**Background**

We make linear motion units and sell them through dealers to builders of assembly, test and handling machines. These customers ask for an enclosed ball-screw linear stage that they can bolt down, fit with their own servo motor and run. The dealer ships it without a motor, so it has to suit common motor and mounting patterns. It is a middle-priced product: cost matters, but accuracy and service life sell it.

**Goals**

- Stroke 510 mm, at 500 mm/s, reached in 0.2 s.
- Thrust 694 N at the load face at the motor's rated torque.
- Payload 40 kg lying flat and 12 kg upright, centred on the carriage.
- Repeatability 0.02 mm.
- Signals for both ends of travel and for home. A broken lead must stop the axis.
- Dust and chips falling from above must not reach the screw or the guide.
- Motor change and regreasing with hand tools, without disturbing the screw's alignment.

**Constraints**

- 500 stages a year.
- Motor: 60 mm flange, 50 mm spigot, four M5 screws on a 70 mm circle, shaft 14 x 30 mm; 1.27 N m rated, 3.8 N m peak, 3,000 rpm.
- Machine bed: two rows of M6 screws 46 mm apart, at 100 mm pitch.
- Load face 68 mm above the bed, with four M6 threads on 46 x 100 mm and two 6 mm dowels 100 mm apart. Nothing may stand higher.
- Length without motor up to 850 mm; width up to 135 mm without the customer's plug; mass up to 12.5 kg.
- Sensor supply 24 V DC, NPN inputs.
- Indoor use, no coolant jets.
- We have a general machine shop with sheet-metal work and assembly. Outside firms supply castings, mouldings, profiles, heat treatment, finishing and standard motion parts.

# The design

**1. The motor and the speed fix the lead**

At 3,000 rpm, 500 mm/s needs 3,000 / 60 x lead, so the lead is 10 mm. A 5 mm lead stops at 250 mm/s. A 20 mm lead gives only 2π x 1.27 / 0.020 = 399 N before losses. With 10 mm the same sum gives 798 N, and 694 N remains at 87 % efficiency. No reducer is needed.

Load cases:
- Acceleration: 40 kg plus about 1.4 kg of carriage at 2.5 m/s² takes 104 N.
- Upright: 13.4 kg hangs on the screw with 131 N, or 0.21 N m at the motor. The screw back-drives, so upright use needs a motor with a brake.
- Stall at peak torque: 2π x 3.8 / 0.010 x 0.87 = 2.08 kN.
- Thrust at the load face acts 36 mm above the screw: 694 N x 36 mm = 25 N m on the guide.

**2. A 15 mm screw, fixed at one end**

The bearings stand about 653 mm apart and the screw's root is 12.3 mm. Its first whirling speed is about 3,500 rpm if both ends are taken as hinged, and 5,500 rpm if the motor end is clamped. A 12 mm screw with the same track would bring the lower figure to about 2,650 rpm, under running speed.

An angular-contact pair, 12 x 28 x 8 each, takes thrust both ways at the motor end. At the far end a 10 x 26 x 8 ball bearing slides in its seat, with 0.5 mm free. A screw 30 K warmer than the rail grows by about 0.2 mm.

**3. One steel channel is base and guide**

The alternative is an aluminium base with two bought profile rails. It would fit, but two rails and four carriages must then be aligned with each other and with the screw on every stage. A steel U-channel carries both ball grooves in its own walls, ground together. Aluminium could not carry the balls directly.

The rail is C45, 86 mm wide and 31 mm high, with hardened grooves. Its length adds up: 510 stroke + 100.8 carriage between its end faces + 2 x 6.1 overtravel + 2 x 5 buffers + 7 bearing retainer = 640 mm.

Each side has one row of 6.35 mm balls. The gothic grooves touch each ball at four points, so two rows carry load in every direction. Twelve balls lie in each loaded row. If the outermost ones, in the grooves' crowned ends, carry nothing, the 25 N m puts about 107 N of vertical load on the worst ball and the payload adds 20 N.

**4. The carriage block holds a bought nut**

A ball track ground in the block's own bore would save a part, but it needs a thread grinder. I buy the screw with a preloaded 28 x 45 mm nut on it and seat that in the block. Its 8 kN rating is 11 times the rated thrust. An M30 x 1 ring clamps it against a shoulder, and a dog-point screw in its keyway takes the torque. That screw is run in to 0.2 N m only, because more would squeeze the nut oval.

The block is 16MnCr5, case hardened. Balls return through 6.8 mm holes in it and turn round in moulded end caps.

**5. A fixed roof, with the load carried round it**

Bellows seal better. Folded to a sixth of the stroke, they would add about 85 mm at each end and make the stage some 910 mm long, over the limit. A fixed aluminium cover adds no length. The saddle reaches out below its skirts and rises outside them in two ears, with 1 mm between ear and cover.

The price is two open side slots. Wipers at both ends of the carriage and lip seals over the ball rows are there for what drifts in.

**6. Both bearing seats are tied to the rail**

The motor bracket is one piece of 6061, so the motor's spigot seat and the bearing seat need no joint between them. The spigot seat is held within a 0.04 mm position zone, since the coupling's single disc takes little offset. Bracket and end plate each sit on two 4 mm dowels, one in a hole and one in a slot.

Four M4 screws hold each of them to the rail, all below the screw's axis. At stall, with the plate tipping about its lower edge, each upper screw carries about 1.36 kN, or 155 N/mm² on its 8.78 mm².

The coupling is rated 4 N m against 3.8 N m peak. Its clamp screws are reached through the 61 x 51 mm window in the bracket's top and through the bracket's open sides.

Left open, that window would let chips fall on the coupling, the locknut and the screw's plain end. A 1 mm sheet lid, 80 x 68 mm, laps over its rim by at least 8.5 mm on every side. Two M3 screws hold it, and their heads stay 1.8 mm under the load face. The lid costs a part, and a step at each motor change.

**7. Stops and signals**

Three slot sensors sit on a slotted rail along the left flank, and a vane under the saddle passes through them. All three conduct while their beam is free, so a broken lead reads as a covered beam, which at a limit is a trip. The limits trip 0.5 mm past the stroke, 5.6 mm before the buffers. The 14 mm vane covers home only from 7.5 to 21.5 mm into the stroke, counted from the motor end. The instructions sold with the stage therefore have the controller stop the axis when home reads covered anywhere else or, before homing, for more than 14 mm of run. The leads run along the flank to a junction with one M8 connector. No cable moves.

Two buffers at each end strike in line with steel sleeves through the caps, so the blow goes into the block and not into plastic.

**Making, at 500 a year**

- Rail: milled from drawn channel, induction hardened, ground on its grooves and pads. Whether the shop can form-grind grooves must still be asked.
- Block: milled, nut seat turned, case hardened, ground.
- Bracket, end plate, saddle: milled 6061, anodised. Each bearing seat shares a set-up with its dowel hole and slot.
- Cover and sensor rail: sawn from 6063 extrusions.
- Caps and turn guides: moulded acetal. Buffers: moulded TPU.
- Locknut, clamp ring, spacers: turned C45. Bearing retainer: milled C45.
- Wipers: die-cut nitrile. Wiper plates: laser-cut hard stainless. Side seals: extruded nitrile.
- Vane and sensor holders: laser-cut and bent sheet steel. Lid: laser-cut sheet steel.
- Bought: screw with nut, bearings, coupling, balls, sleeves, sensors, junction, fasteners.

**Assembly**

1. Pass the screw and nut into the block; fit the key screw and the clamp ring.
2. Fit one cap, fill the return holes with balls and fit the other cap. Fill the turns and grooves and hook in the retaining wires.
3. Slide the carriage into the rail and glue on the side seals.
4. Fit the bearing pair and retainer in the bracket. Screw the bracket to the rail, with the key through the holes in its motor face, then tighten the locknut.
5. Fit the far bearing, its circlip and the end plate.
6. Fit coupling, sensor rail, sensors, saddle with vane, and then the cover and the lid.

For service, four screws free the cover, which slides out toward the far end even under a mounted load plate. The grease nipple and the bed screws are then in reach. For a motor change, two screws free the lid. A new motor's shaft is clamped in the coupling before the motor's screws are tightened. On an upright stage, loosening the coupling frees the load from the brake, and the limit stops the carriage short of its lower buffers. The instructions sold with the stage therefore have the carriage propped from below first, and no stage is sold for upright use without them.

**Check against the brief**

- Stroke 510 mm: met, with 522.2 mm of travel between buffers.
- 500 mm/s in 0.2 s: met by calculation, with 104 N of 694 N and a whirling limit of 0.8 x 5,500 = 4,400 rpm with the motor end clamped; smooth running at 3,000 rpm to be tested.
- Thrust 694 N: not shown. It needs 87 % efficiency, so screw, bearings, guide and seals may drag by 0.165 N m in all; to be added up, then tested.
- Payload 40 kg flat, 12 kg upright: met on drive force, with 104 N and 165 N of 694 N; upright only with a braked motor. The life of guide, screw and bearings must be worked out, then tested.
- Repeatability 0.02 mm: missed while the screw warms, as each 3 K over the rail shifts the stroke's far end by 0.02 mm; holding it then takes a linear scale. Once warm, to be tested.
- Signals: met for both ends, and for home in all but one case, with a controller set as the instructions say. A broken limit lead reads as a trip, on which the customer's controller must stop the axis. A broken home lead reads as covered: the controller must stop the axis at once where the vane cannot be in it, and before homing after 14 mm of run. Missed while a homed carriage shuttles within the 14 mm where the vane covers home: it stops only on leaving them. A controller without this rule would not notice a broken home lead. To close this, the home sensor needs a second, inverse output, wired through a fourth core to the M8 connector's free pin, and the controller must stop the axis when neither output conducts.
- Dirt from above: for chips, met by the roof over the screw's thread and the guide, and by the lid over the coupling, the locknut and the screw's plain end. Dust may drift in under the skirts: a dust test must show whether brush strips are needed there. Chips thrown from the side can enter the slots and the bracket's open sides, and the wipers do not reach the channel's floor; the fixed bearings are sealed, but the far one is a plain 6000 and must become a 6000-2RS.
- Service: met.
- Motor, bed and load patterns: met. Load face at 68 mm; the cover with its labels ends at 66.1 mm, and the lid's screw heads at 66.2 mm.
- Length: met, 740 mm, or 756.5 mm over the started motor screws.
- Width: met, 122 mm. The customer's M8 plug stands out beyond that.
- Mass: met by estimate, about 11 kg with sensors; to be weighed.
- Cost: not costed; a target price and quotes are still needed.

Weak spots still open:
- At peak torque a 40 kg load should stop in about 4 mm after a limit trips, still to be tested. At rated torque it needs at least 5.2 J / 694 N = 7.5 mm, against 5.6 mm free, so the buffers take the rest; how much they can absorb must be worked out, with the rotor's energy.
- The buffers are not meant for a loaded crash at full speed with the limits out of action. Surviving one takes longer buffers and a longer rail; the buyer is still to be asked.
- A stall bends the wiper plates hard round the sleeves, to roughly 770 N/mm². Full-hard 301 yields at about 965 N/mm²; the plates' drawing must name that temper.

design.py (build123d, millimetres) builds the pieces and their assembly, and ends with product, the parts list, where each made piece names the folder of its shop programs. Its other words: bodies: what moves as one, the first standing still; joins: how the copies of a body hold; joints: a tree, each at 0 in the pose drawn; stops: copies that meet at the end of a range; couples: gears, screws, belts and cables; cables: drawn only; order: each copy with the way it comes from, and how far; show: about six seconds of the product at work; carries: the load of its use; yearly: how many are made in a year; spec: the ratings, loads, sizes and flows of such a product; tools: tool points with their payload; unit: two parts of one bought reducer or screw; tolerances: datums, sizes and fits that matter, by piece. Part 1 of 2:

FILE: design.py
"""LK86 covered ball-screw linear stage: 510 mm stroke, 10 mm lead, for a 60 mm servo motor.

x runs across the rail, y along it from its motor end, z up from its underside.
"""
import math

from build123d import *


# ---------------------------------------------------------------- axis
AXIS_Z = 32
STROKE = 510
CARRIAGE_Y = 431
LEAD_IN = 0.5
HOLE_EDGE = 0.3
BED_GAP = 0.5  # only the rail's two pads touch the machine bed

# ---------------------------------------------------------------- threads: pitch, tap drill, clearance hole
THREAD = {2.5: (0.45, 2.05, 2.9), 3: (0.5, 2.5, 3.4), 4: (0.7, 3.3, 4.5), 5: (0.8, 4.2, 5.5), 6: (1, 5, 6.6)}
DRILL_PAST = 3  # pitches that a blind hole is drilled past its thread

# ---------------------------------------------------------------- rail
RAIL_L = 640
RAIL_FOOT_W = 86
RAIL_W = 84
RAIL_H = 31
RAIL_STEP_Z = 13
RAIL_FLANK_Z = 27
RAIL_BLEND = 4
RAIL_SHOULDER_ANGLE = 30
RAIL_TOP_X = RAIL_W / 2 - (RAIL_H - RAIL_FLANK_Z) / math.tan(math.radians(RAIL_SHOULDER_ANGLE))
PAD_X = (11, 34.5)
CHANNEL_W = 60
FLOOR_Z = 10.5
FLOOR_FLAT_X = 13
FLOOR_WALL_Z = 14.5
FLOOR_FILLET = 3  # left by the bull nose cutter
BASE_HOLE_X = 23
BASE_HOLE_Y = [70 + 100 * k for k in range(6)]
BASE_CBORE_D = 11
BASE_CBORE_Z = 4.5
FLANK_HOLE_Y = [20 + 200 * k for k in range(4)]
FLANK_HOLE_Z = 19
FLANK_THREAD = 4
END_SCREW_X = 37.5
END_SCREW_Z = (5.5, 23.5)
END_SCREWS = [(s * END_SCREW_X, z) for s in (1, -1) for z in END_SCREW_Z]
END_THREAD = 10
DOWEL_D, DOWEL_L = 4, 10
DOWELS = [(s * END_SCREW_X, sum(END_SCREW_Z) / 2) for s in (1, -1)]
DOWEL_IN_RAIL = 6
DOWEL_IN_PLATE = 5
DOWEL_PRESS = 0.02
DOWEL_SLIP = 0.02  # reamed; the dowels put both bearing seats on the nut's axis
DOWEL_SLOT_L, DOWEL_SLOT_W = 5, 4.04  # the right dowel enters a hole and the left one a slot, so their distance is free

# ---------------------------------------------------------------- ball guide
GUIDE_BALL = 6.35
GUIDE_X, GUIDE_Z = 29.75, 22.5
GROOVE_R, CONTACT_ANGLE = 3.3, 45  # gothic arch, 0.52 of the ball: each ball bears at four points, and its grade sets a light preload
ARCH_SHIFT = Vector(GROOVE_R - GUIDE_BALL / 2, 0).rotate(Axis.Z, CONTACT_ANGLE)  # a flank's centre lies so far behind the ball's
GROOVE_ENTRY = [(3.45, 0), (3.2, 1.5), (3.17, 6)]  # lead-in and crown at each end of a groove: radius, and how far from the end
RETURN_X = 20
RETURN_D = 6.8
TURN_X, TURN_R = (GUIDE_X + RETURN_X) / 2, (GUIDE_X - RETURN_X) / 2
ROW_BALLS, ROW_PITCH = 12, 6.36
RETURNING_BALLS, RETURN_PITCH = 11, 6.9  # they lie loosely: one ball's room is left free in each circuit
TURN_BALL_ANGLE = 41
RELIEF_W, RELIEF_X = 1.6, 34.2  # room for the retaining wire at the groove's root
WIRE_D, WIRE_X, WIRE_BEND, WIRE_LEG = 0.8, 33.4, 1.6, 8

# ---------------------------------------------------------------- ball screw and nut, 15 x 10, right-handed, rolled to C7
SCREW_D = 15
LEAD = 10
PITCH_R = 7.8
TRACK_R, TRACK_SHIFT = 1.75, 0.1
NUT_D, NUT_L, NUT_BORE, NUT_FIT, NUT_EDGE = 28, 45, 15.4, 0.02, 0.8  # g6 in an H7 seat
NUT_WIPER_D, NUT_WIPER_DEPTH = 22, 0.5  # its own wipers reach into the screw's track
NUT_KEYWAY_W, NUT_KEYWAY_L, NUT_KEYWAY_DEPTH = 4, 20, 2.5
NUT_OIL_D, NUT_OIL_AT = 2, 6
JOURNAL_D = 12
NUT_PITCH = 1
DRIVE_D = 10
TAIL_D = 10
TAIL_SEAT_D = TAIL_D + 0.01  # m5
NUT_THREAD_Y = (-34, -22)
DRIVE_END_Y = -55
TAIL_END_Y = 650
CIRCLIP_GROOVE_D, CIRCLIP_GROOVE_W = 9.6, 1.1  # DIN 471, 10 x 1

# ---------------------------------------------------------------- block: guide carriage and seat of the nut
BLOCK_W, BLOCK_L = 59, 75
BLOCK_Z = (16, 46)
BOSS_H, BELLY_W, RIDGE_W = 4, 23, 16  # the wall round the nut stands out below and above, with flanks at 45 degrees
SCREW_WAY_D = 17
RING_D, RING_PITCH, RING_L, RING_SUNK, RING_EDGE = 30, 1, 10, 0.5, 0.7  # the ring goes in with thread-locker and clamps the nut against its shoulder
RING_THREAD, RING_RELIEF_D, RING_RELIEF_W = 11.5, 30.2, 2
RING_PIN_D, RING_PIN_R, RING_PIN_DEPTH = 3, 11.5, 4  # for a pin spanner
NUT_Y = RING_SUNK + RING_L - BLOCK_L / 2
NUT_SHOULDER_Y = NUT_Y + NUT_L
CHAMBER_D, CHAMBER_L = 30, 9  # run-out of the ground seat; it leads grease to the nut's oil hole
GREASE_HOLE_D, GREASE_HOLE_X = 2.5, 13.5
BLOCK_SCREWS = [(i * 23, j * 23) for i in (1, -1) for j in (1, -1)]
BLOCK_THREAD = 10
RECESS_X, RECESS_L, RECESS_DEPTH, RECESS_R = 15, 30, 2.5, 3.5
RECESS_HOLE_X, RECESS_THREAD = 23, 5
CAP_SCREWS = [(s * 22.5, AXIS_Z) for s in (1, -1)]
CAP_THREAD = 8
QUENCH_FILLET = 0.5

# ---------------------------------------------------------------- return caps and seals
DRAFT, MOULD_FILLET = 1, 0.5
CAP_T, CAP_WALL, CAP_CORNER = 11, 2, 2
CAP_Z = (16.5, 45.5)
CAP_BORE = 16
CAP_HUB_D, CAP_BOSS_D = 19.4, 8
SLEEVE_D, SLEEVE_BORE, SLEEVE_L = 6, 3.2, 13  # steel sleeves dowel each cap to the block, and take the screws' clamp and the buffers' blow past it
SLEEVE_SEAT_D, SLEEVE_SEAT_L, SLEEVE_WALL = 6.05, 1.1, 1.5
CAP_GRIP = 0.08  # on the sleeves and on the turn guides' pegs
HOUSING_X, HOUSING_Z, HOUSING_WALL = 14.8, 28.5, 1.5  # the wall round each ball turn
CORING_X = 27
TONGUE_D, TONGUE_Y = 5.7, 4.3
GUIDE_FLANGE_R, GUIDE_H, GUIDE_PLAY = 4, 8.8, 0.05
PEG_D, PEG_L, PEG_Z, PEG_NECK = 2, 6.5, 5.2, 1.4
GATE_ROOM_W, GATE_ROOM_L, GATE_ROOM_DEPTH = 2.4, 1.5, 0.6  # in the cap, for the stub of each turn guide's gate
WIRE_SLOT_W = 1
GREASE_AT = (16.5, 40)
GREASE_WAY_W, GREASE_WAY_L, GREASE_WAY_DEPTH, GREASE_WAY_Z = 1.5, 5, 2, 25
WIPER_T, WIPER_LIP, WIPER_TAB_LIP = 1, 0.25, 0.1  # the lips press so far on the rail's walls and grooves, and the tabs in the wires' reliefs
WIPER_BORE, WIPER_SLEEVE_HOLE, NIPPLE_HOLE = 15.4, 6.2, 7.5
WIPER_PLATE_T, WIPER_PLATE_GAP, WIPER_PLATE_BORE = 1, 0.7, 17
CAP_FACE_Y = BLOCK_L / 2 + CAP_T
SLEEVE_END_Y = BLOCK_L / 2 - SLEEVE_SEAT_L + SLEEVE_L  # the plate seats here and squeezes the wiper by a tenth
BLOCK_END_Y = SLEEVE_END_Y + WIPER_PLATE_T
SEAL_T, SEAL_Z, SEAL_REACH, SEAL_LIP_T, SEAL_PRESS = 1.5, (32, 40.5), 4.5, 0.8, 0.5  # side seals roof the gap over each ball row; the rail bends their lips up so far

# ---------------------------------------------------------------- saddle
SADDLE_W, SADDLE_L = 112, 75
SADDLE_Z = (31, 68)
EAR_GAP = 90
DECK_W, DECK_Z = 79, 56
SKIRT_SLOT_Z = 43
SADDLE_STEPS = [(37, 33), (31.5, 41), (BLOCK_W / 2 + 0.05, BLOCK_Z[1]), (RIDGE_W / 2 + BOSS_H + 1, BLOCK_Z[1] + BOSS_H + 0.5)]  # half width and height of each step underneath
SADDLE_CBORE_D, SADDLE_CBORE_DEPTH = 11, 6.5
EAR_HOLE_X, EAR_HOLE_Y, EAR_THREAD = 50, 23, 12
EAR_DOWEL_D, EAR_DOWEL_DEPTH = 6, 8  # H7, for ISO 8734 dowels of the load
VANE_HOLE_Y, VANE_THREAD = 4, 6

# ---------------------------------------------------------------- motor bracket
BRACKET_L, BRACKET_W, BRACKET_TOP = 87, 84, 63.5
FLANGE_T = 13
FRONT_T = 13
BACK_WALL_T = 23
ROOF_Z = 50
WAIST_W, WAIST_Z = 50, 21
WINDOW_W, WINDOW_R = 61, 3.5
ARCH_R = (5, 3.5)  # toward the motor, toward the rail
SPIGOT_D, SPIGOT_DEPTH = 50.04, 4  # seat for the 50 mm spigot of a 60 mm servo flange
SPIGOT_POSITION = 0.04  # zone round the bearing seat's axis: the coupling's single disc takes little offset
THROAT_D = 48
TROUGH_D = 45
MOTOR_PCD = 70
MOTOR_HOLES = [(MOTOR_PCD / 2 * math.cos(math.radians(a)), AXIS_Z + MOTOR_PCD / 2 * math.sin(math.radians(a))) for a in (45, 135, 225, 315)]
MOTOR_THREAD = 9.5
ADAPTER_HOLES = [(i * 26, AXIS_Z + j * 15) for i in (1, -1) for j in (1, -1)]
ADAPTER_THREAD = 8
KEY_HOLE_D = 5.5
MOTOR_SCREW_OUT = 11.5
SHOULDER_D = 24
LID_W, LID_L, LID_T, LID_R = 80, 68, 1, 3  # keeps chips from above out of the top window
LID_Y = (FRONT_T - BRACKET_L - BACK_WALL_T) / 2
LID_SCREWS = [(s * 36, LID_Y + s * 26) for s in (1, -1)]
LID_THREAD = 7

# ---------------------------------------------------------------- fixed bearing
BEARING_W = 8
FIXED_OD, FIXED_RING_D = 28, 17.1  # 7001
RETAINER_W, RETAINER_H, RETAINER_T, RETAINER_R = 58, 34, 7, 3
RETAINER_SPIGOT_D, RETAINER_SPIGOT_L, RETAINER_BORE = 27.9, 2, 24
RETAINER_GAP = 0.8  # under its flange: the spigot still clamps a matched pair that is 0.5 under its width
RETAINER_SCREWS = [(i * 14, AXIS_Z + j * 12) for i in (1, -1) for j in (1, -1)]
RETAINER_CBORE_D, RETAINER_CBORE_DEPTH, RETAINER_THREAD = 8, 4.2, 9
SPACER_D, SPACER_BORE, SPACER_L = 17, 12.1, 6.5
LOCKNUT_D, LOCKNUT_AF, LOCKNUT_L = 22, 19, 8
LOCK_SCREW_ANGLE = 70
FIXED_Y = -RETAINER_SPIGOT_L - 2 * BEARING_W
SHOULDER_Y = SPACER_L - RETAINER_SPIGOT_L
LOCKNUT_Y = FIXED_Y - SPACER_L

# ---------------------------------------------------------------- end plate and floating bearing
PLATE_T, PLATE_W = 13, 84
PLATE_BORE = 22
NOTCH_W, NOTCH_DEPTH = 8.5, 5.5
TAIL_OD, TAIL_RING_D = 26, 15.1  # 6000
TAIL_FLOAT = 0.5
TAIL_Y = RAIL_L - TAIL_FLOAT
NIPPLE_POCKET_D, NIPPLE_POCKET_DEPTH = 7, 5  # the grease nipple enters here when the buffers give

# ---------------------------------------------------------------- buffers
BUFFER_D, BUFFER_L, BUFFER_BORE = 13, 5, 3
BUFFER_CUP_D, BUFFER_CUP_DEPTH = 6.2, 3.5  # room for the cap screw's head
BUFFER_STEM_D, BUFFER_STEM_L = 6.2, 5
BUFFER_BARB_D, BUFFER_TIP_D = 6.7, 5.5
BUFFER_HOLE_D = 6
BUFFERS = CAP_SCREWS  # in line with the sleeves
TRAVEL = [round(y - CARRIAGE_Y, 2) for y in (RETAINER_T + BUFFER_L + BLOCK_END_Y, RAIL_L - BUFFER_L - BLOCK_END_Y)]
STROKE_ENDS = [(sum(TRAVEL) + s * STROKE) / 2 for s in (-1, 1)]  # 6 short of the buffers

# ---------------------------------------------------------------- cover
COVER_L = FLANGE_T + RAIL_L + PLATE_T
COVER_W, COVER_SEAT_Z, COVER_T = 88, 60, 3
SKIRT_T, SKIRT_Z = 1.7, 46.5
CROWN_Z, CROWN_X, CROWN_FOOT_X = 66, 26, 30
VAULT_X, VAULT_FOOT_X = 12, 15
FLUTE_X = [12.3 + 1.6 * k for k in range(6)]
FLUTE_W, FLUTE_DEPTH = 0.7, 0.3
COVER_EDGE = 0.5
COVER_SCREW_X, COVER_THREAD = 37, 9
COVER_SCREWS = [(s * COVER_SCREW_X, y) for y in (-FLANGE_T / 2, RAIL_L + PLATE_T / 2) for s in (1, -1)]
LABEL_X, LABEL_T, LABEL_R = -25.5, 0.1, 1
WARNING_LABEL, WARNING_Y = (35, 55), 2.5
TYPE_LABEL, TYPE_Y = (21, 58), 60

# ---------------------------------------------------------------- disc coupling, bores 10 and 14
COUPLING_D, COUPLING_Y = 34, -72.5
HUB_L, HUB_GAP = 15, 2
MOTOR_SHAFT_D = 14
HUB_SLIT, HUB_SLIT_END_D, HUB_CLAMP_L, HUB_CROSS_SLIT = 0.8, 3, 9, 0.4
HUB_BOLT_R, HUB_BOLT_CBORE, HUB_BOLT_FLOOR = 12.6, 7, 3.5
HUB_SCREW_R, HUB_SCREW_SEAT = 11.3, 4
DISC_T, DISC_BORE, DISC_BUSH_D = 0.6, 15, 6
DISC_Y = COUPLING_Y + HUB_L + HUB_GAP / 2

# ---------------------------------------------------------------- sensors, supplied with the stage and fitted on its left flank
TRACK_T, TRACK_H, TRACK_WALL, TRACK_MOUTH = 6, 8.5, 1, 3.4
TRACK_BACK = 2  # its screws are sunk flush, and the slot nuts slide over them
TRACK_ACCESS_D = 6.2
TRACK_X = -RAIL_W / 2 - TRACK_T
SLOT_NUT_L, SLOT_NUT_W, SLOT_NUT_T, SLOT_SCREW_Y = 26, 6, 2.5, 8
HOLDER_L, HOLDER_T, HOLDER_W = 52, 1.5, 18
HOLDER_Z = (6, 23.5)
HOLDER_HOLE_Y = 22
SENSOR_X, SENSOR_W, SENSOR_H, SENSOR_SLOT = -58, 13.6, 16, 5
SENSOR_FORK_L, SENSOR_BODY_H, SENSOR_TAIL = 6.5, 6.5, 29
SENSOR_EAR_L, SENSOR_EAR_T, SENSOR_HOLE_X, SENSOR_HOLE_Y = 10.5, 3, 3.5, 6.5
SENSOR_Z = HOLDER_Z[0] + HOLDER_T
VANE_L, VANE_T, VANE_X, VANE_Z = 14, 1.5, -45.5, 17.5
LIMIT_PAST, HOME_Y = 0.5, 83
LIMIT_Y = [CARRIAGE_Y + end + s * (LIMIT_PAST + VANE_L / 2) for end, s in zip(STROKE_ENDS, (-1, 1))]
BEAMS = [(LIMIT_Y[0], 1), (HOME_Y, -1), (LIMIT_Y[1], -1)]  # near limit, home, far limit: where the beam is, and which way the ears point
HOLDER_Y = [y + way * (SENSOR_HOLE_Y - HOLDER_HOLE_Y) for y, way in BEAMS]
LEAD_D = 2.5
JUNCTION_Y, JUNCTION_L, JUNCTION_T = 180, 36, 9
JUNCTION_Z = (2, 24)
JUNCTION_GRIP, JUNCTION_BODY_Z = 4.5, 15  # only its thin flange stands beside the vane's path
SOCKET_D, SOCKET_L, SOCKET_Z = 8, 9, 9.5  # M8 A-coded, IEC 61076-2-104
PLUG_W, PLUG_H, PLUG_L, PLUG_IN, PLUG_GRIP = 6, 4.5, 8, 5, 0.06
PLUGS = [(-1, 6), (-1, 12), (1, 6)]  # which end of the junction, and how high
CLIP_Y = (40, 110, 300, 420, 540)
CLIP_L, CLIP_W, CLIP_Z = 10, 4.6, (1, 11)
LEAD_RUN = (-RAIL_FOOT_W / 2 - CLIP_W / 2, 3.5)

ON = (Align.CENTER, Align.CENTER, Align.MIN)
UNDER = (Align.CENTER, Align.CENTER, Align.MAX)


def facing_motor(y):
    """A face square to the rail that looks toward the motor: its x and y are the stage's x and z."""
    return Plane(origin=(0, y, 0), x_dir=(1, 0, 0), z_dir=(0, -1, 0))


def facing_far(y):
    """A face square to the rail that looks away from the motor: its x and y are the stage's -x and z."""
    return Plane(origin=(0, y, 0), x_dir=(-1, 0, 0), z_dir=(0, 1, 0))


def facing_down(z):
    return Plane(origin=(0, 0, z), x_dir=(1, 0, 0), z_dir=(0, 0, -1))


def both_sides(half):
    """A symmetric outline from its right half."""
    return [*half, *((-x, z) for x, z in reversed(half))]


def floor_of(builder, axis, at):
    return builder.faces().filter_by(axis).filter_by_position(axis, at - 0.01, at + 0.01)


def drilled_depth(size, depth):
    return depth + DRILL_PAST * THREAD[size][0]


def blind_hole(d, depth):
    Cylinder(d / 2, depth, align=UNDER, mode=Mode.SUBTRACT)


def tapped_hole(size, depth):
    blind_hole(size, depth)
    blind_hole(THREAD[size][1], drilled_depth(size, depth))


def chamfered_mouth(d, size=LEAD_IN):
    Cone(d / 2, d / 2 + size, size, align=UNDER, mode=Mode.SUBTRACT)


def countersunk_hole(size, depth):
    """For an ISO 10642 head."""
    head = COUNTERSUNK_HEAD[size][0]
    blind_hole(THREAD[size][2], depth)
    chamfered_mouth(size, (head - size) / 2)


# ================================================================ frame
RAIL_OUTSIDE = [(RAIL_FOOT_W / 2, BED_GAP), (RAIL_FOOT_W / 2, RAIL_STEP_Z), (RAIL_W / 2, RAIL_STEP_Z + (RAIL_FOOT_W - RAIL_W) / 2),
                (RAIL_W / 2, RAIL_FLANK_Z), (RAIL_TOP_X, RAIL_H)]
RAIL_INSIDE = [(CHANNEL_W / 2, RAIL_H), (CHANNEL_W / 2, FLOOR_WALL_Z), (FLOOR_FLAT_X, FLOOR_Z)]


def flank_centres(side, way):
    """Centres of the upper and the lower flank of a ball groove on that side of the stage; way is 1 in the rail, -1 in the block."""
    return [(side * (GUIDE_X - way * ARCH_SHIFT.X), GUIDE_Z - up * ARCH_SHIFT.Y) for up in (1, -1)]


def gothic_arch(side, way):
    upper, lower = flank_centres(side, way)
    with BuildSketch() as arch:
        with Locations(upper):
            Circle(GROOVE_R)
        with Locations(lower):
            Circle(GROOVE_R, mode=Mode.INTERSECT)
    return arch.sketch


def groove_entry():
    """What is ground out of a groove's end, which lies on z = 0: the balls take up their load little by little."""
    with BuildPart() as entry:
        with BuildSketch(Plane.XZ):
            Polygon((0, 0), *((r, -depth) for r, depth in GROOVE_ENTRY), (0, -GROOVE_ENTRY[-1][1]), align=None)
        revolve(axis=Axis.Z)
    return entry.part


def make_rail():
    pads = [(PAD_X[0], BED_GAP), (PAD_X[0], 0), (PAD_X[1], 0), (PAD_X[1], BED_GAP)]
    with BuildPart() as rail:
        with BuildSketch(facing_far(0)) as section:
            Polygon(*both_sides(pads + RAIL_OUTSIDE + RAIL_INSIDE), align=None)
            fillet(section.vertices().filter_by_position(Axis.Y, FLOOR_WALL_Z - 0.1, FLOOR_WALL_Z + 0.1), FLOOR_FILLET)
            fillet(section.vertices().filter_by_position(Axis.Y, RAIL_FLANK_Z - 0.1, RAIL_FLANK_Z + 0.1), RAIL_BLEND)
            with Locations((0, GUIDE_Z)):
                Rectangle(2 * RELIEF_X, RELIEF_W, mode=Mode.SUBTRACT)
            add([gothic_arch(s, 1) for s in (1, -1)], mode=Mode.SUBTRACT)
        extrude(amount=RAIL_L)
        with Locations(*[(s * BASE_HOLE_X, y, FLOOR_WALL_Z) for s in (1, -1) for y in BASE_HOLE_Y]):  # for ISO 4762 M6 into the machine bed
            blind_hole(BASE_CBORE_D, FLOOR_WALL_Z - BASE_CBORE_Z)
            blind_hole(THREAD[6][2], FLOOR_WALL_Z)
        for end in (facing_motor(0), facing_far(RAIL_L)):
            with Locations(end):
                with Locations(*END_SCREWS):
                    tapped_hole(4, END_THREAD)
                with Locations(*DOWELS):
                    blind_hole(DOWEL_D - DOWEL_PRESS, DOWEL_IN_RAIL)
                    chamfered_mouth(DOWEL_D, HOLE_EDGE)
                with Locations((GUIDE_X, GUIDE_Z), (-GUIDE_X, GUIDE_Z)):
                    add(groove_entry(), mode=Mode.SUBTRACT)
        with Locations(*[Plane((s * RAIL_W / 2, y, FLANK_HOLE_Z), z_dir=(s, 0, 0)) for s in (1, -1) for y in FLANK_HOLE_Y]):
            tapped_hole(2.5, FLANK_THREAD)
    return rail.part


def dowel_slot():
    """Along x and under z = 0, with a chamfered mouth."""
    with BuildPart() as slot:
        with BuildSketch():
            SlotOverall(DOWEL_SLOT_L, DOWEL_SLOT_W)
        extrude(amount=-DOWEL_IN_PLATE)
        with BuildSketch():
            SlotOverall(DOWEL_SLOT_L + 2 * HOLE_EDGE, DOWEL_SLOT_W + 2 * HOLE_EDGE)
        extrude(amount=-HOLE_EDGE, taper=45)
    return slot.part


def dowel_seats(hole_at, slot_at):
    with Locations(hole_at):
        blind_hole(DOWEL_D + DOWEL_SLIP, DOWEL_IN_PLATE)
        chamfered_mouth(DOWEL_D + DOWEL_SLIP, HOLE_EDGE)
    with Locations(slot_at):
        add(dowel_slot(), mode=Mode.SUBTRACT)


def make_motor_bracket():
    front, back = FRONT_T - BRACKET_L, -BACK_WALL_T
    with BuildPart() as bracket:
        with BuildSketch(facing_motor(0)) as outline:
            with Locations((0, BED_GAP)):
                Rectangle(BRACKET_W, BRACKET_TOP - BED_GAP, align=(Align.CENTER, Align.MIN))
            chamfer(outline.vertices(), LEAD_IN)
        extrude(amount=BRACKET_L)
        with Locations((0, -FLANGE_T / 2, COVER_SEAT_Z)):  # seat of the cover
            Box(BRACKET_W, FLANGE_T, BRACKET_TOP, align=ON, mode=Mode.SUBTRACT)
        with BuildSketch(Plane.YZ.offset(WAIST_W / 2)) as arch:  # side arches, down to the waist
            Polygon((front, 0), (-FLANGE_T, 0), (-FLANGE_T, ROOF_Z), (front, ROOF_Z), align=None)
            for end, radius in zip((0, -1), ARCH_R):
                fillet(arch.vertices().filter_by_position(Axis.Y, ROOF_Z - 0.1, ROOF_Z + 0.1).sort_by(Axis.X)[end], radius)
        side = extrude(amount=BRACKET_W / 2, mode=Mode.PRIVATE)
        add([side, side.mirror(Plane.YZ)], mode=Mode.SUBTRACT)
        rims = [edge for s in (1, -1) for edge in floor_of(bracket, Axis.X, s * BRACKET_W / 2).edges()]
        chamfer([edge for edge in rims if front - 1 < edge.center().Y < 1 - FLANGE_T and edge.center().Z < ROOF_Z + 1], LEAD_IN)
        with BuildSketch(Plane.XY.offset(WAIST_Z)):  # top window, down to the waist's rim
            with Locations((0, (front + back) / 2)):
                RectangleRounded(WINDOW_W, back - front, WINDOW_R)
        extrude(amount=BRACKET_TOP, mode=Mode.SUBTRACT)
        chamfer(bracket.faces().sort_by(Axis.Z)[-1].inner_wires()[0].edges(), LEAD_IN)
        with Locations(facing_motor(-BRACKET_L)):
            with Locations((0, AXIS_Z)):
                blind_hole(TROUGH_D, BRACKET_L - BACK_WALL_T)
                blind_hole(THROAT_D, FRONT_T)
                blind_hole(SPIGOT_D, SPIGOT_DEPTH)
                chamfered_mouth(SPIGOT_D)
            with Locations(*MOTOR_HOLES[:2]):
                blind_hole(5, FRONT_T)
                chamfered_mouth(5, HOLE_EDGE)
            for holes, size, depth in ((MOTOR_HOLES[2:], 5, MOTOR_THREAD), (ADAPTER_HOLES, 4, ADAPTER_THREAD)):
                with Locations(*holes):  # drilled through, tapped part of the way
                    blind_hole(size, depth)
                    blind_hole(THREAD[size][1], FRONT_T)
                    chamfered_mouth(size, HOLE_EDGE)
            with Locations(*END_SCREWS):  # the key reaches the rail screws through these
                blind_hole(KEY_HOLE_D, FRONT_T)
                chamfered_mouth(KEY_HOLE_D, HOLE_EDGE)
        with Locations(facing_far(0)):
            with Locations((0, AXIS_Z)):
                blind_hole(SHOULDER_D, BACK_WALL_T)
                blind_hole(FIXED_OD, -FIXED_Y)  # H7 seat of two 7001 bearings
                chamfered_mouth(FIXED_OD)
            with Locations(*RETAINER_SCREWS):
                tapped_hole(4, RETAINER_THREAD)
            with Locations(*END_SCREWS):
                blind_hole(THREAD[4][2], FLANGE_T)
            dowel_seats(*reversed(DOWELS))
        with Locations(*[(x, y, COVER_SEAT_Z) for x, y in COVER_SCREWS[:2]]):
            tapped_hole(4, COVER_THREAD)
        with Locations(*[(x, y, BRACKET_TOP) for x, y in LID_SCREWS]):
            tapped_hole(3, LID_THREAD)
    return bracket.part


def make_lid():
    with BuildPart() as lid:
        with BuildSketch():
            RectangleRounded(LID_W, LID_L, LID_R)
        extrude(amount=LID_T)
        with Locations(*[(x, y - LID_Y, LID_T) for x, y in LID_SCREWS]):
            blind_hole(THREAD[3][2], LID_T)
    return lid.part


def make_end_plate():
    with BuildPart() as plate:
        with BuildSketch(facing_far(0)):
            with Locations((0, BED_GAP)):
                Rectangle(PLATE_W, COVER_SEAT_Z - BED_GAP, align=(Align.CENTER, Align.MIN))
        extrude(amount=PLATE_T)
        with BuildSketch(facing_far(PLATE_T)):  # the screw heads lie in notches that are open to the sides
            with Locations(*[(x + math.copysign(NOTCH_W / 2, x), z) for x, z in END_SCREWS]):
                SlotCenterToCenter(NOTCH_W, NOTCH_W)
            with Locations(*[(s * (END_SCREW_X + NOTCH_W / 2), END_SCREW_Z[0]) for s in (1, -1)]):
                Rectangle(2 * NOTCH_W, NOTCH_W, align=(Align.CENTER, Align.MAX))
        extrude(amount=-NOTCH_DEPTH, mode=Mode.SUBTRACT)
        with Locations(facing_motor(0)):
            with Locations((0, AXIS_Z)):
                blind_hole(PLATE_BORE, PLATE_T)
                blind_hole(TAIL_OD, BEARING_W)  # H7 seat of a 6000 bearing, free to slide
                chamfered_mouth(TAIL_OD)
            with Locations(*END_SCREWS):
                blind_hole(THREAD[4][2], PLATE_T)
            dowel_seats(*DOWELS)
            with Locations(*BUFFERS):
                blind_hole(BUFFER_HOLE_D, BUFFER_STEM_L + 1)
                chamfered_mouth(BUFFER_HOLE_D, HOLE_EDGE)
            with Locations(GREASE_AT):
                blind_hole(NIPPLE_POCKET_D, NIPPLE_POCKET_DEPTH)
        with Locations(*[(s * COVER_SCREW_X, PLATE_T / 2, COVER_SEAT_Z) for s in (1, -1)]):
            tapped_hole(4, COVER_THREAD)
    return plate.part


def cover_outline():
    deck, skirt = COVER_SEAT_Z + COVER_T, COVER_W / 2 - SKIRT_T
    flutes = [(x + k * FLUTE_W / 2, CROWN_Z - FLUTE_DEPTH * (k == 0)) for x in reversed(FLUTE_X) for k in (1, 0, -1)]
    return both_sides([(VAULT_X, CROWN_Z - COVER_T), (VAULT_FOOT_X, COVER_SEAT_Z), (skirt, COVER_SEAT_Z), (skirt, SKIRT_Z), (COVER_W / 2, SKIRT_Z),
                       (COVER_W / 2, deck - COVER_EDGE), (COVER_W / 2 - COVER_EDGE, deck), (CROWN_FOOT_X, deck), (CROWN_X, CROWN_Z), *flutes])


def make_cover():
    with BuildPart() as cover:
        with BuildSketch(facing_far(-FLANGE_T)):
            Polygon(*cover_outline(), align=None)
        extrude(amount=COVER_L)
        with Locations(*[(x, y, COVER_SEAT_Z + COVER_T) for x, y in COVER_SCREWS]):
            countersunk_hole(4, COVER_T)
    return cover.part


def make_label(size):
    with BuildPart() as label:
        with BuildSketch():
            RectangleRounded(*size, LABEL_R, align=Align.MIN)
        extrude(amount=LABEL_T)
    return label.part


def make_bearing_retainer():
    with BuildPart() as retainer:
        with BuildSketch(facing_far(RETAINER_GAP)):
            with Locations((0, AXIS_Z)):
                RectangleRounded(RETAINER_W, RETAINER_H, RETAINER_R)
        extrude(amount=RETAINER_T - RETAINER_GAP)
        with BuildSketch(facing_motor(RETAINER_GAP)):  # the spigot clamps the outer rings
            with Locations((0, AXIS_Z)):
                Circle(RETAINER_SPIGOT_D / 2)
        extrude(amount=RETAINER_SPIGOT_L + RETAINER_GAP)
        chamfer(retainer.edges().group_by(Axis.Y)[0], 0.3)
        with Locations(facing_far(RETAINER_T)):
            with Locations((0, AXIS_Z)):
                blind_hole(RETAINER_BORE, RETAINER_T + RETAINER_SPIGOT_L)
            with Locations(*RETAINER_SCREWS):
                CounterBoreHole(THREAD[4][2] / 2, RETAINER_CBORE_D / 2, RETAINER_CBORE_DEPTH)
            with Locations(*BUFFERS):
                blind_hole(BUFFER_HOLE_D, RETAINER_T)
                chamfered_mouth(BUFFER_HOLE_D, HOLE_EDGE)
    return retainer.part


def make_buffer():
    with BuildPart() as buffer:
        Cone(BUFFER_D / 2, BUFFER_D / 2 - BUFFER_L * math.tan(math.radians(DRAFT)), BUFFER_L, align=ON)
        Cylinder(BUFFER_STEM_D / 2, BUFFER_STEM_L / 2, align=UNDER)
        with Locations((0, 0, -BUFFER_STEM_L / 2)):
            Cone(BUFFER_TIP_D / 2, BUFFER_BARB_D / 2, BUFFER_STEM_L / 2, align=UNDER)
        fillet(buffer.edges().group_by(Axis.Z)[-1], MOULD_FILLET)
        with Locations((0, 0, BUFFER_L)):
            Cone(BUFFER_CUP_D / 2 - BUFFER_CUP_DEPTH * math.tan(math.radians(DRAFT)), BUFFER_CUP_D / 2, BUFFER_CUP_DEPTH, align=UNDER, mode=Mode.SUBTRACT)
        Hole(BUFFER_BORE / 2)
    return buffer.part


# ================================================================ screw
def track_turn():
    """One turn of the screw's ball track about z, from +x."""
    with BuildPart() as turn:
        with BuildLine():
            Helix(LEAD, LEAD, PITCH_R)
        with BuildSketch(Plane.XZ):
            with Locations((PITCH_R + TRACK_SHIFT, TRACK_SHIFT)):
                Circle(TRACK_R)
            with Locations((PITCH_R + TRACK_SHIFT, -TRACK_SHIFT)):
                Circle(TRACK_R, mode=Mode.INTERSECT)
        sweep(is_frenet=True)
    return turn.part


def make_ball_screw():
    """Along z, from the shoulder at the fixed bearing; its supplier machines the ends."""
    groove = TAIL_Y + BEARING_W
    steps = [(DRIVE_D, DRIVE_END_Y, NUT_THREAD_Y[0]), (JOURNAL_D, NUT_THREAD_Y[0], SHOULDER_Y), (SCREW_D, SHOULDER_Y, TAIL_Y), (TAIL_SEAT_D, TAIL_Y, groove),
             (CIRCLIP_GROOVE_D, groove, groove + CIRCLIP_GROOVE_W), (TAIL_SEAT_D, groove + CIRCLIP_GROOVE_W, TAIL_END_Y)]
    with BuildPart() as screw:
        with BuildSketch(Plane.XZ) as half:
            for d, start, end in steps:
                with Locations((0, start - SHOULDER_Y)):
                    Rectangle(d / 2, end - start, align=Align.MIN)
            corners = half.vertices().group_by(Axis.Y)
            chamfer([corners[k].sort_by(Axis.X)[-1] for k in (0, 1, -1)], LEAD_IN)
        revolve(axis=Axis.Z)
        with Locations(*[(0, 0, LEAD * k) for k in range(-1, math.ceil((TAIL_Y - SHOULDER_Y) / LEAD) + 1)]):
            add(track_turn(), mode=Mode.SUBTRACT)
    return screw.part


def make_ball_nut():
    """Along z, with its keyway toward +y and its oil hole toward +x; its balls, returns and wipers are inside it"""
    with BuildPart() as nut:
        Cylinder((NUT_D - NUT_FIT) / 2, NUT_L, align=ON)
        chamfer(nut.edges().filter_by(GeomType.CIRCLE), NUT_EDGE)
        Hole(NUT_BORE / 2)
        with Locations(facing_down(0), Plane.XY.offset(NUT_L)):
            blind_hole(NUT_WIPER_D, NUT_WIPER_DEPTH)
        with BuildSketch(facing_far(NUT_D / 2)):
            with Locations((0, NUT_L / 2)):
                SlotOverall(NUT_KEYWAY_L, NUT_KEYWAY_W, rotation=90)
        extrude(amount=-NUT_KEYWAY_DEPTH, mode=Mode.SUBTRACT)
        with Locations(Plane((NUT_D / 2, 0, NUT_L - NUT_OIL_AT), z_dir=(1, 0, 0))):
            blind_hole(NUT_OIL_D, NUT_D / 2)
    return nut.part


def make_clamp_ring():
    """Its face on the nut lies on z = 0."""
    with BuildPart() as ring:
        Cylinder(RING_D / 2, RING_L, align=ON)
        chamfer(ring.edges().filter_by(GeomType.CIRCLE), RING_EDGE)
        Hole(SCREW_WAY_D / 2)
        with Locations((RING_PIN_R, 0, RING_L), (-RING_PIN_R, 0, RING_L)):
            blind_hole(RING_PIN_D, RING_PIN_DEPTH)
    return ring.part


def make_spacer():
    with BuildPart() as spacer:
        Cylinder(SPACER_D / 2, SPACER_L, align=ON)
        Hole(SPACER_BORE / 2)
        chamfer(spacer.edges().filter_by(GeomType.CIRCLE), 0.3)
    return spacer.part


def make_locknut():
    with BuildPart() as nut:
        Cylinder(LOCKNUT_D / 2, LOCKNUT_L, align=ON)
        chamfer(nut.edges().filter_by(GeomType.CIRCLE), LEAD_IN)
        Box(LOCKNUT_AF, LOCKNUT_AF, LOCKNUT_L, align=ON, mode=Mode.INTERSECT)
        Hole(JOURNAL_D / 2)
        with Locations(Rot(0, 0, 45) * Plane((LOCKNUT_D / 2, 0, LOCKNUT_L / 2), z_dir=(1, 0, 0)).location):  # the lock screw sits in a corner
            blind_hole(4, LOCKNUT_D / 2)
    return nut.part


# ================================================================ carriage
def make_block():
    bottom, top = BLOCK_Z
    with BuildPart() as block:
        with BuildSketch(facing_far(-BLOCK_L / 2)):
            Polygon(*both_sides([(BELLY_W / 2, bottom - BOSS_H), (BELLY_W / 2 + BOSS_H, bottom), (BLOCK_W / 2, bottom), (BLOCK_W / 2, top - LEAD_IN),
                                 (BLOCK_W / 2 - LEAD_IN, top), (RIDGE_W / 2 + BOSS_H, top), (RIDGE_W / 2, top + BOSS_H)]), align=None)
            add([gothic_arch(s, -1) for s in (1, -1)], mode=Mode.SUBTRACT)
            with Locations((RETURN_X, GUIDE_Z), (-RETURN_X, GUIDE_Z)):
                Circle(RETURN_D / 2, mode=Mode.SUBTRACT)
            with Locations((0, AXIS_Z)):
                Circle(SCREW_WAY_D / 2, mode=Mode.SUBTRACT)
        extrude(amount=BLOCK_L)
        with Locations(facing_motor(-BLOCK_L / 2), facing_far(BLOCK_L / 2)):
            with Locations((GUIDE_X, GUIDE_Z), (-GUIDE_X, GUIDE_Z)):
                add(groove_entry(), mode=Mode.SUBTRACT)
            with Locations(*CAP_SCREWS):
                tapped_hole(3, CAP_THREAD)
                blind_hole(SLEEVE_SEAT_D, SLEEVE_SEAT_L)
        with Locations(facing_motor(-BLOCK_L / 2) * Pos(0, AXIS_Z)):  # the nut goes in from the motor's side
            blind_hole(NUT_D, BLOCK_L / 2 + NUT_SHOULDER_Y)
            blind_hole(RING_D, RING_THREAD)
            chamfered_mouth(RING_D, HOLE_EDGE)
            with Locations((0, 0, -RING_THREAD)):
                blind_hole(RING_RELIEF_D, RING_RELIEF_W)
            with Locations((0, 0, -RING_THREAD - RING_RELIEF_W)):
                chamfered_mouth(NUT_D)
        with Locations(facing_far(NUT_SHOULDER_Y) * Pos(0, AXIS_Z)):
            blind_hole(CHAMBER_D, CHAMBER_L)
        with Locations(facing_far(BLOCK_L / 2) * Pos(-GREASE_HOLE_X, AXIS_Z)):  # from the far cap's hollow to the chamber
            blind_hole(GREASE_HOLE_D, BLOCK_L / 2 - NUT_SHOULDER_Y)
        with Locations(Plane((0, NUT_Y + NUT_L / 2, bottom - BOSS_H), z_dir=(0, 0, -1))):  # the key screw
            blind_hole(6, AXIS_Z - bottom)
        with BuildSketch(Plane.XY.offset(top)):
            with GridLocations(2 * RECESS_X + BLOCK_W / 2, 0, 2, 1):
                RectangleRounded(BLOCK_W / 2, RECESS_L, RECESS_R)
        extrude(amount=-RECESS_DEPTH, mode=Mode.SUBTRACT)
        fillet(floor_of(block, Axis.Z, top - RECESS_DEPTH).edges().filter_by_position(Axis.X, 1 - BLOCK_W / 2, BLOCK_W / 2 - 1), QUENCH_FILLET)
        with Locations(*[(s * RECESS_HOLE_X, 0, top - RECESS_DEPTH) for s in (1, -1)]):
            tapped_hole(3, RECESS_THREAD)
        with Locations(*[(x, y, top) for x, y in BLOCK_SCREWS]):
            tapped_hole(6, BLOCK_THREAD)
    return block.part


def turn_pocket():
    """The room for one ball turn and its guide, on the +y side of the origin."""
    with BuildPart() as pocket:
        with BuildSketch(Plane.XZ):
            with Locations((TURN_R, 0)):
                Circle(RETURN_D / 2)
            Rectangle(TURN_R, RETURN_D, align=(Align.MIN, Align.CENTER))
            Rectangle(GUIDE_FLANGE_R + GUIDE_PLAY, GUIDE_H + 2 * GUIDE_PLAY, align=(Align.MIN, Align.CENTER))
        revolve(axis=Axis.Z, revolution_arc=180)
        with Locations(facing_far(0) * Pos(0, PEG_Z)):
            Cylinder((PEG_D - CAP_GRIP) / 2, PEG_L + LEAD_IN, align=ON)
            Box(PEG_NECK + 2 * GUIDE_PLAY, PEG_D, GUIDE_FLANGE_R - GUIDE_PLAY, align=(Align.CENTER, Align.MAX, Align.MIN))
        with Locations((0, 0, -GUIDE_H / 2)):
            Box(GATE_ROOM_W, GATE_ROOM_L, GATE_ROOM_DEPTH, align=(Align.CENTER, Align.MIN, Align.MAX))
    return pocket.part


def turn_coring():
    """Takes the lump out from behind the right ball turn."""
    with BuildPart() as coring:
        with BuildSketch(facing_motor(CAP_T)):
            with Locations((HOUSING_X + HOUSING_WALL, GUIDE_Z)):
                Rectangle(CORING_X - HOUSING_X - HOUSING_WALL, 2 * (HOUSING_Z - HOUSING_WALL - GUIDE_Z), align=(Align.MIN, Align.CENTER))
        extrude(amount=CAP_T - TURN_R - HOUSING_WALL / 2, taper=DRAFT)
        with Locations((TURN_X, 0, GUIDE_Z)):
            Cylinder(TURN_R + RETURN_D / 2 + HOUSING_WALL, HOUSING_Z, mode=Mode.SUBTRACT)
    return coring.part


def make_return_cap():
    """Its face on the block lies at y = 0."""
    middle, height, depth = sum(CAP_Z) / 2, CAP_Z[1] - CAP_Z[0], CAP_T - CAP_WALL
    grow, boss = depth * math.tan(math.radians(DRAFT)), SLEEVE_D / 2 + SLEEVE_WALL
    boss_x, boss_z, inner_x = CAP_SCREWS[0][0] - boss, AXIS_Z + boss, BLOCK_W / 2 - CAP_WALL
    with BuildPart() as cap:
        with BuildSketch(facing_far(0)):
            with Locations((0, middle)):
                RectangleRounded(BLOCK_W, height, CAP_CORNER)
        extrude(amount=CAP_T, taper=DRAFT)
        with BuildSketch(facing_far(0)) as hollow:  # holds grease
            Polygon(*both_sides([(HOUSING_X, CAP_Z[0] + CAP_WALL), (HOUSING_X, HOUSING_Z), (boss_x, HOUSING_Z), (boss_x, boss_z),
                                 (inner_x, boss_z), (inner_x, CAP_Z[1] - CAP_WALL)]), align=None)
            with Locations((-GREASE_AT[0], GREASE_AT[1])):
                Circle(CAP_BOSS_D / 2, mode=Mode.SUBTRACT)
            fillet(hollow.vertices(), 2 * MOULD_FILLET)
        extrude(amount=depth, taper=DRAFT, mode=Mode.SUBTRACT)
        with Locations(facing_far(0) * Pos(0, AXIS_Z)):
            Cone(CAP_HUB_D / 2, CAP_HUB_D / 2 + grow, depth, align=ON)
        fillet(floor_of(cap, Axis.Y, depth).edges(), MOULD_FILLET)
        with BuildSketch(facing_far(TONGUE_Y)):  # tongues pick the balls out of the rail's grooves
            with Locations((GUIDE_X, GUIDE_Z), (-GUIDE_X, GUIDE_Z)):
                Circle(TONGUE_D / 2)
        extrude(amount=CAP_T - TONGUE_Y, taper=DRAFT)
        with Locations((TURN_X, 0, GUIDE_Z), (-TURN_X, 0, GUIDE_Z)):
            add(turn_pocket(), mode=Mode.SUBTRACT)
        with Locations(facing_far(0) * Pos(0, AXIS_Z)):
            Cone(CAP_BORE / 2 + grow, CAP_BORE / 2, CAP_T, align=ON, mode=Mode.SUBTRACT)
        add([turn_coring(), turn_coring().mirror(Plane.YZ)], mode=Mode.SUBTRACT)
        with Locations(facing_far(CAP_T)):
            with Locations(*CAP_SCREWS):
                blind_hole(SLEEVE_D - CAP_GRIP, CAP_T)
            with Locations((-GREASE_AT[0], GREASE_AT[1])):
                blind_hole(4, CAP_T)
        with BuildSketch(facing_far(0)):  # grease ways: out of the nipple's boss, and into both turns
            with Locations((-GREASE_AT[0], GREASE_AT[1])):
                Rectangle(GREASE_WAY_L, GREASE_WAY_W, align=(Align.MIN, Align.CENTER))
            with Locations(*[(s * (HOUSING_X + HOUSING_WALL), GREASE_WAY_Z) for s in (1, -1)]):
                Rectangle(GREASE_WAY_L, GREASE_WAY_W)
        extrude(amount=GREASE_WAY_DEPTH, taper=DRAFT, mode=Mode.SUBTRACT)
        with BuildSketch(Plane.XY.offset(GUIDE_Z)) as slots:  # the retaining wires hook in here
            with Locations((0, CAP_T)):
                Rectangle(2 * RELIEF_X, CAP_T, align=(Align.CENTER, Align.MAX))
                Rectangle(2 * (WIRE_X - WIRE_LEG) - WIRE_D, CAP_T, align=(Align.CENTER, Align.MAX), mode=Mode.SUBTRACT)
            RectangleRounded(2 * WIRE_X - WIRE_D, 2 * (CAP_T - WIRE_D), WIRE_BEND - WIRE_D / 2, mode=Mode.SUBTRACT)
        extrude(amount=WIRE_SLOT_W / 2, both=True, mode=Mode.SUBTRACT)
    return cap.part


def make_turn_guide():
    """Half a spool, the inner wall of a ball turn; its peg is pressed into the cap, and its flat face lies on the block."""
    with BuildPart() as guide:
        with BuildSketch(Plane.XZ):
            Rectangle(GUIDE_FLANGE_R, GUIDE_H, align=(Align.MIN, Align.CENTER))
            with Locations((TURN_R, 0)):
                Circle(RETURN_D / 2, mode=Mode.SUBTRACT)
        revolve(axis=Axis.Z, revolution_arc=180)
        with Locations(facing_far(0) * Pos(0, PEG_Z)):
            Cylinder(PEG_D / 2, PEG_L, align=ON)
            Box(PEG_NECK, PEG_NECK, GUIDE_FLANGE_R - LEAD_IN, align=(Align.CENTER, Align.MAX, Align.MIN))
        chamfer(guide.edges().group_by(Axis.Y)[-1], HOLE_EDGE)
    return guide.part


def make_ball_retainer():
    end = CAP_FACE_Y - WIRE_D / 2
    with BuildPart() as wire:
        with BuildLine():
            FilletPolyline((-WIRE_LEG, -end), (0, -end), (0, end), (-WIRE_LEG, end), radius=WIRE_BEND)
        with BuildSketch(Plane((-WIRE_LEG, -end, 0), z_dir=(1, 0, 0))):
            Circle(WIRE_D / 2)
        sweep()
    return wire.part


def wiper_outline(gap, bore, screw_hole):
    """Follows the rail's walls and grooves at that distance; x and y are the stage's -x and z."""
    with BuildSketch() as outline:
        with Locations((0, sum(CAP_Z) / 2)):
            RectangleRounded(CHANNEL_W - 2 * gap, CAP_Z[1] - CAP_Z[0], CAP_CORNER)
        with Locations((GUIDE_X, GUIDE_Z), (-GUIDE_X, GUIDE_Z)):
            Circle(GUIDE_BALL / 2 - gap)
        with Locations((0, AXIS_Z)):
            Circle(bore / 2, mode=Mode.SUBTRACT)
        with Locations(*CAP_SCREWS):
            Circle(screw_hole / 2, mode=Mode.SUBTRACT)
        with Locations((-GREASE_AT[0], GREASE_AT[1])):
            Circle(NIPPLE_HOLE / 2, mode=Mode.SUBTRACT)
    return outline.sketch


def make_wiper():
    with BuildPart() as wiper:
        with BuildSketch():
            add(wiper_outline(-WIPER_LIP, WIPER_BORE, WIPER_SLEEVE_HOLE))
            with Locations((0, GUIDE_Z)):  # tabs close the wires' reliefs
                RectangleRounded(2 * (RELIEF_X + WIPER_TAB_LIP), RELIEF_W + 2 * WIPER_TAB_LIP, MOULD_FILLET)
        extrude(amount=WIPER_T)
    return wiper.part


def make_wiper_plate():
    with BuildPart() as plate:
        extrude(wiper_outline(WIPER_PLATE_GAP, WIPER_PLATE_BORE, THREAD[3][2]), amount=WIPER_PLATE_T)
    return plate.part


def seal_outline():
    """The side seal's section: x from the block's side, and the stage's z."""
    (low, high), tip = SEAL_Z, RAIL_H - SEAL_PRESS
    return [(0, low), (SEAL_T / 2, low), (SEAL_REACH, tip), (SEAL_REACH, tip + SEAL_LIP_T), (SEAL_T, low + SEAL_LIP_T), (SEAL_T, high), (0, high)]


def make_side_seal():
    with BuildPart() as seal:
        with BuildSketch(facing_motor(0)):
            Polygon(*seal_outline(), align=None)
        extrude(amount=CAP_FACE_Y, both=True)
    return seal.part

def make_saddle():
    bottom, top = SADDLE_Z
    with BuildPart() as saddle:
        with BuildSketch(facing_far(-SADDLE_L / 2)):
            Polygon(*both_sides([(SADDLE_W / 2, bottom), (SADDLE_W / 2, top), (EAR_GAP / 2, top), (EAR_GAP / 2, SKIRT_SLOT_Z), (DECK_W / 2, SKIRT_SLOT_Z), (DECK_W / 2, DECK_Z)]), align=None)
            for x, z in SADDLE_STEPS:
                Rectangle(2 * x, z, align=(Align.CENTER, Align.MIN), mode=Mode.SUBTRACT)
        extrude(amount=SADDLE_L)
        with Locations(*[(x, y, DECK_Z) for x, y in BLOCK_SCREWS]):
            CounterBoreHole(THREAD[6][2] / 2, SADDLE_CBORE_D / 2, SADDLE_CBORE_DEPTH)
        with Locations((0, 0, top)):
            with GridLocations(2 * EAR_HOLE_X, 2 * EAR_HOLE_Y, 2, 2):
                tapped_hole(6, EAR_THREAD)
                chamfered_mouth(6, HOLE_EDGE)
            with GridLocations(2 * EAR_HOLE_X, 0, 2, 1):
                blind_hole(EAR_DOWEL_D, EAR_DOWEL_DEPTH)
                chamfered_mouth(EAR_DOWEL_D, HOLE_EDGE)
        with Locations(facing_down(bottom)):
            with GridLocations(2 * EAR_HOLE_X, 2 * VANE_HOLE_Y, 2, 2):
                tapped_hole(2.5, VANE_THREAD)
    return saddle.part


# ================================================================ sensors
def track_outline():
    """The sensor rail's section: x from the flank, outward negative, and z from its middle."""
    inner = TRACK_H / 2 - TRACK_WALL
    half = [(0, TRACK_H / 2), (-TRACK_T, TRACK_H / 2), (-TRACK_T, TRACK_MOUTH / 2), (TRACK_WALL - TRACK_T, TRACK_MOUTH / 2), (TRACK_WALL - TRACK_T, inner), (-TRACK_BACK, inner)]
    return [*half, *((x, -z) for x, z in reversed(half))]


def make_sensor_rail():
    with BuildPart() as track:
        with BuildSketch(facing_motor(RAIL_L)):
            Polygon(*track_outline(), align=None)
        extrude(amount=RAIL_L, dir=(0, -1, 0))
        with Locations(*[Plane((-TRACK_T, y, 0), z_dir=(-1, 0, 0)) for y in FLANK_HOLE_Y]):
            blind_hole(TRACK_ACCESS_D, TRACK_WALL)
            with Locations((0, 0, TRACK_BACK - TRACK_T)):
                countersunk_hole(2.5, TRACK_BACK)
    return track.part


def make_slot_nut():
    with BuildPart() as nut:
        Box(SLOT_NUT_W, SLOT_NUT_L, SLOT_NUT_T, align=ON)
        with GridLocations(0, 2 * SLOT_SCREW_Y, 1, 2):
            Hole(3 / 2)
    return nut.part


def bent_angle(leg_x, leg_z, thickness):
    """A sheet angle with its outer corner at the origin and legs along -x and +z, bent at one thickness."""
    with BuildSketch() as section:
        Polygon((0, 0), (0, leg_z), (-thickness, leg_z), (-thickness, thickness), (-leg_x, thickness), (-leg_x, 0), align=None)
        fillet(section.vertices().sort_by_distance((0, 0))[0], 2 * thickness)
        fillet(section.vertices().sort_by_distance((-thickness, thickness))[0], thickness)
    return section.sketch


def make_sensor_holder():
    with BuildPart() as holder:
        extrude(Plane.XZ * bent_angle(HOLDER_W, HOLDER_Z[1] - HOLDER_Z[0], HOLDER_T), amount=HOLDER_L / 2, both=True)
        with Locations((SENSOR_X - TRACK_X, 0, HOLDER_T)):  # the sensor goes at either end
            with GridLocations(2 * SENSOR_HOLE_X, 2 * HOLDER_HOLE_Y, 2, 2):
                blind_hole(THREAD[3][2], HOLDER_T)
        with Locations(*[Plane((0, s * SLOT_SCREW_Y, FLANK_HOLE_Z - HOLDER_Z[0]), z_dir=(1, 0, 0)) for s in (1, -1)]):
            blind_hole(THREAD[3][2], HOLDER_T)
    return holder.part


VANE_CORNER_X = SENSOR_X - VANE_T / 2


def make_vane():
    """Drawn upside down, with its flat leg on z = 0."""
    with BuildPart() as vane:
        extrude(Plane.XZ * bent_angle(VANE_X - VANE_CORNER_X, SADDLE_Z[0] - VANE_Z, VANE_T), amount=VANE_L / 2, both=True)
        with Locations(*[(VANE_CORNER_X + EAR_HOLE_X, s * VANE_HOLE_Y, VANE_T) for s in (1, -1)]):
            blind_hole(THREAD[2.5][2], VANE_T)
    return vane.part


def make_slot_sensor():
    """Stands on z = 0 with its beam over the origin; ears toward +y, lead toward -y."""
    with BuildPart() as sensor:
        Box(SENSOR_W, SENSOR_FORK_L, SENSOR_H, align=ON)
        with Locations((0, 0, SENSOR_BODY_H)):
            Box(SENSOR_SLOT, SENSOR_FORK_L, SENSOR_H, align=ON, mode=Mode.SUBTRACT)
        Box(SENSOR_W, SENSOR_TAIL, SENSOR_BODY_H, align=(Align.CENTER, Align.MAX, Align.MIN))
        Box(SENSOR_W, SENSOR_EAR_L, SENSOR_EAR_T, align=(Align.CENTER, Align.MIN, Align.MIN))
        with Locations(*[(s * SENSOR_HOLE_X, SENSOR_HOLE_Y) for s in (1, -1)]):
            Hole(THREAD[3][2] / 2)
    return sensor.part


def plug_section(more=0.0):
    with BuildSketch() as section:
        Rectangle(PLUG_W - 1 + more, PLUG_H - 1 + more)
        chamfer(section.vertices().group_by(Axis.Y)[-1], 1)  # the key
    return section.sketch


def plug_plane(end, z):
    return Plane((-JUNCTION_T / 2, end * JUNCTION_L / 2, z), x_dir=(-end, 0, 0), z_dir=(0, end, 0))


def make_sensor_junction():
    """Its back lies on x = 0."""
    with BuildPart() as junction:
        with BuildSketch(Plane.YZ):
            with Locations((0, sum(JUNCTION_Z) / 2)):
                RectangleRounded(JUNCTION_L, JUNCTION_Z[1] - JUNCTION_Z[0], 1)
        extrude(amount=-JUNCTION_T)
        with Locations((-JUNCTION_GRIP, 0, JUNCTION_BODY_Z)):
            Box(JUNCTION_T, JUNCTION_L, JUNCTION_Z[1], align=(Align.MAX, Align.CENTER, Align.MIN), mode=Mode.SUBTRACT)
        with Locations(*[Plane((-JUNCTION_GRIP, s * SLOT_SCREW_Y, FLANK_HOLE_Z), z_dir=(-1, 0, 0)) for s in (1, -1)]):
            blind_hole(THREAD[3][2], JUNCTION_GRIP)
        for end, z in PLUGS:
            extrude(plug_plane(end, z) * plug_section(), amount=-PLUG_IN, mode=Mode.SUBTRACT)
        with Locations(Plane((-JUNCTION_T - SOCKET_L, 0, SOCKET_Z), z_dir=(-1, 0, 0))):
            Cylinder(SOCKET_D / 2, SOCKET_L, align=UNDER)
            blind_hole(SOCKET_D - 2, SOCKET_L - 2)
            with PolarLocations(1.7, 6):
                Cylinder(0.3, SOCKET_L, align=UNDER)
    return junction.part


def make_lead_plug():
    with BuildPart() as plug:
        Box(PLUG_W, PLUG_H, PLUG_L, align=ON)
        chamfer(plug.edges().group_by(Axis.Z)[-1], LEAD_IN)
        extrude(plug_section(PLUG_GRIP), amount=-PLUG_IN)
    return plug.part


def make_lead_clip():
    """Its adhesive back lies on x = 0."""
    with BuildPart() as clip:
        with BuildSketch(Plane.XZ):
            with Locations((0, CLIP_Z[0])):
                Rectangle(0.9, CLIP_Z[1] - CLIP_Z[0], align=(Align.MAX, Align.MIN))
            with Locations((-CLIP_W / 2, LEAD_RUN[1])):
                Circle(CLIP_W / 2 - 0.1)
                Circle(LEAD_D / 2 + 0.1, mode=Mode.SUBTRACT)
                Rectangle(LEAD_D - 0.7, CLIP_W, align=(Align.CENTER, Align.MIN), mode=Mode.SUBTRACT)
        extrude(amount=CLIP_L / 2, both=True)
    return clip.part


# ================================================================ bought parts
CAP_HEAD = {2.5: (4.5, 2), 3: (5.5, 2.5), 4: (7, 3), 5: (8.5, 4), 6: (10, 5)}  # ISO 4762: head, key
COUNTERSUNK_HEAD = {2.5: (5.6, 1.5), 4: (8.96, 2.5)}  # ISO 10642: head, key
BUTTON_HEAD_D, BUTTON_HEAD_H, BUTTON_KEY = 5.7, 1.65, 2  # ISO 7380 M3
HEX_NUT_AF, HEX_NUT_H = 5.5, 2.4  # ISO 4032 M3
WASHER_D, WASHER_T, WASHER_BORE = 8.8, 1.6, 4.7  # captive M5 spring washer
MOTOR_SCREW_L, MOTOR_NECK_D, MOTOR_NECK_L = 16, 4.5, 2  # the thread is rolled with the washer on
KNURL_TEETH, KNURL_DEPTH, KNURL_L = 36, 0.15, 4  # straight knurl on the motor screws' heads
KEY_SCREW_L, KEY_DOG_D, KEY_DOG_L = 8, 3.95, 3  # ISO 4028 M6
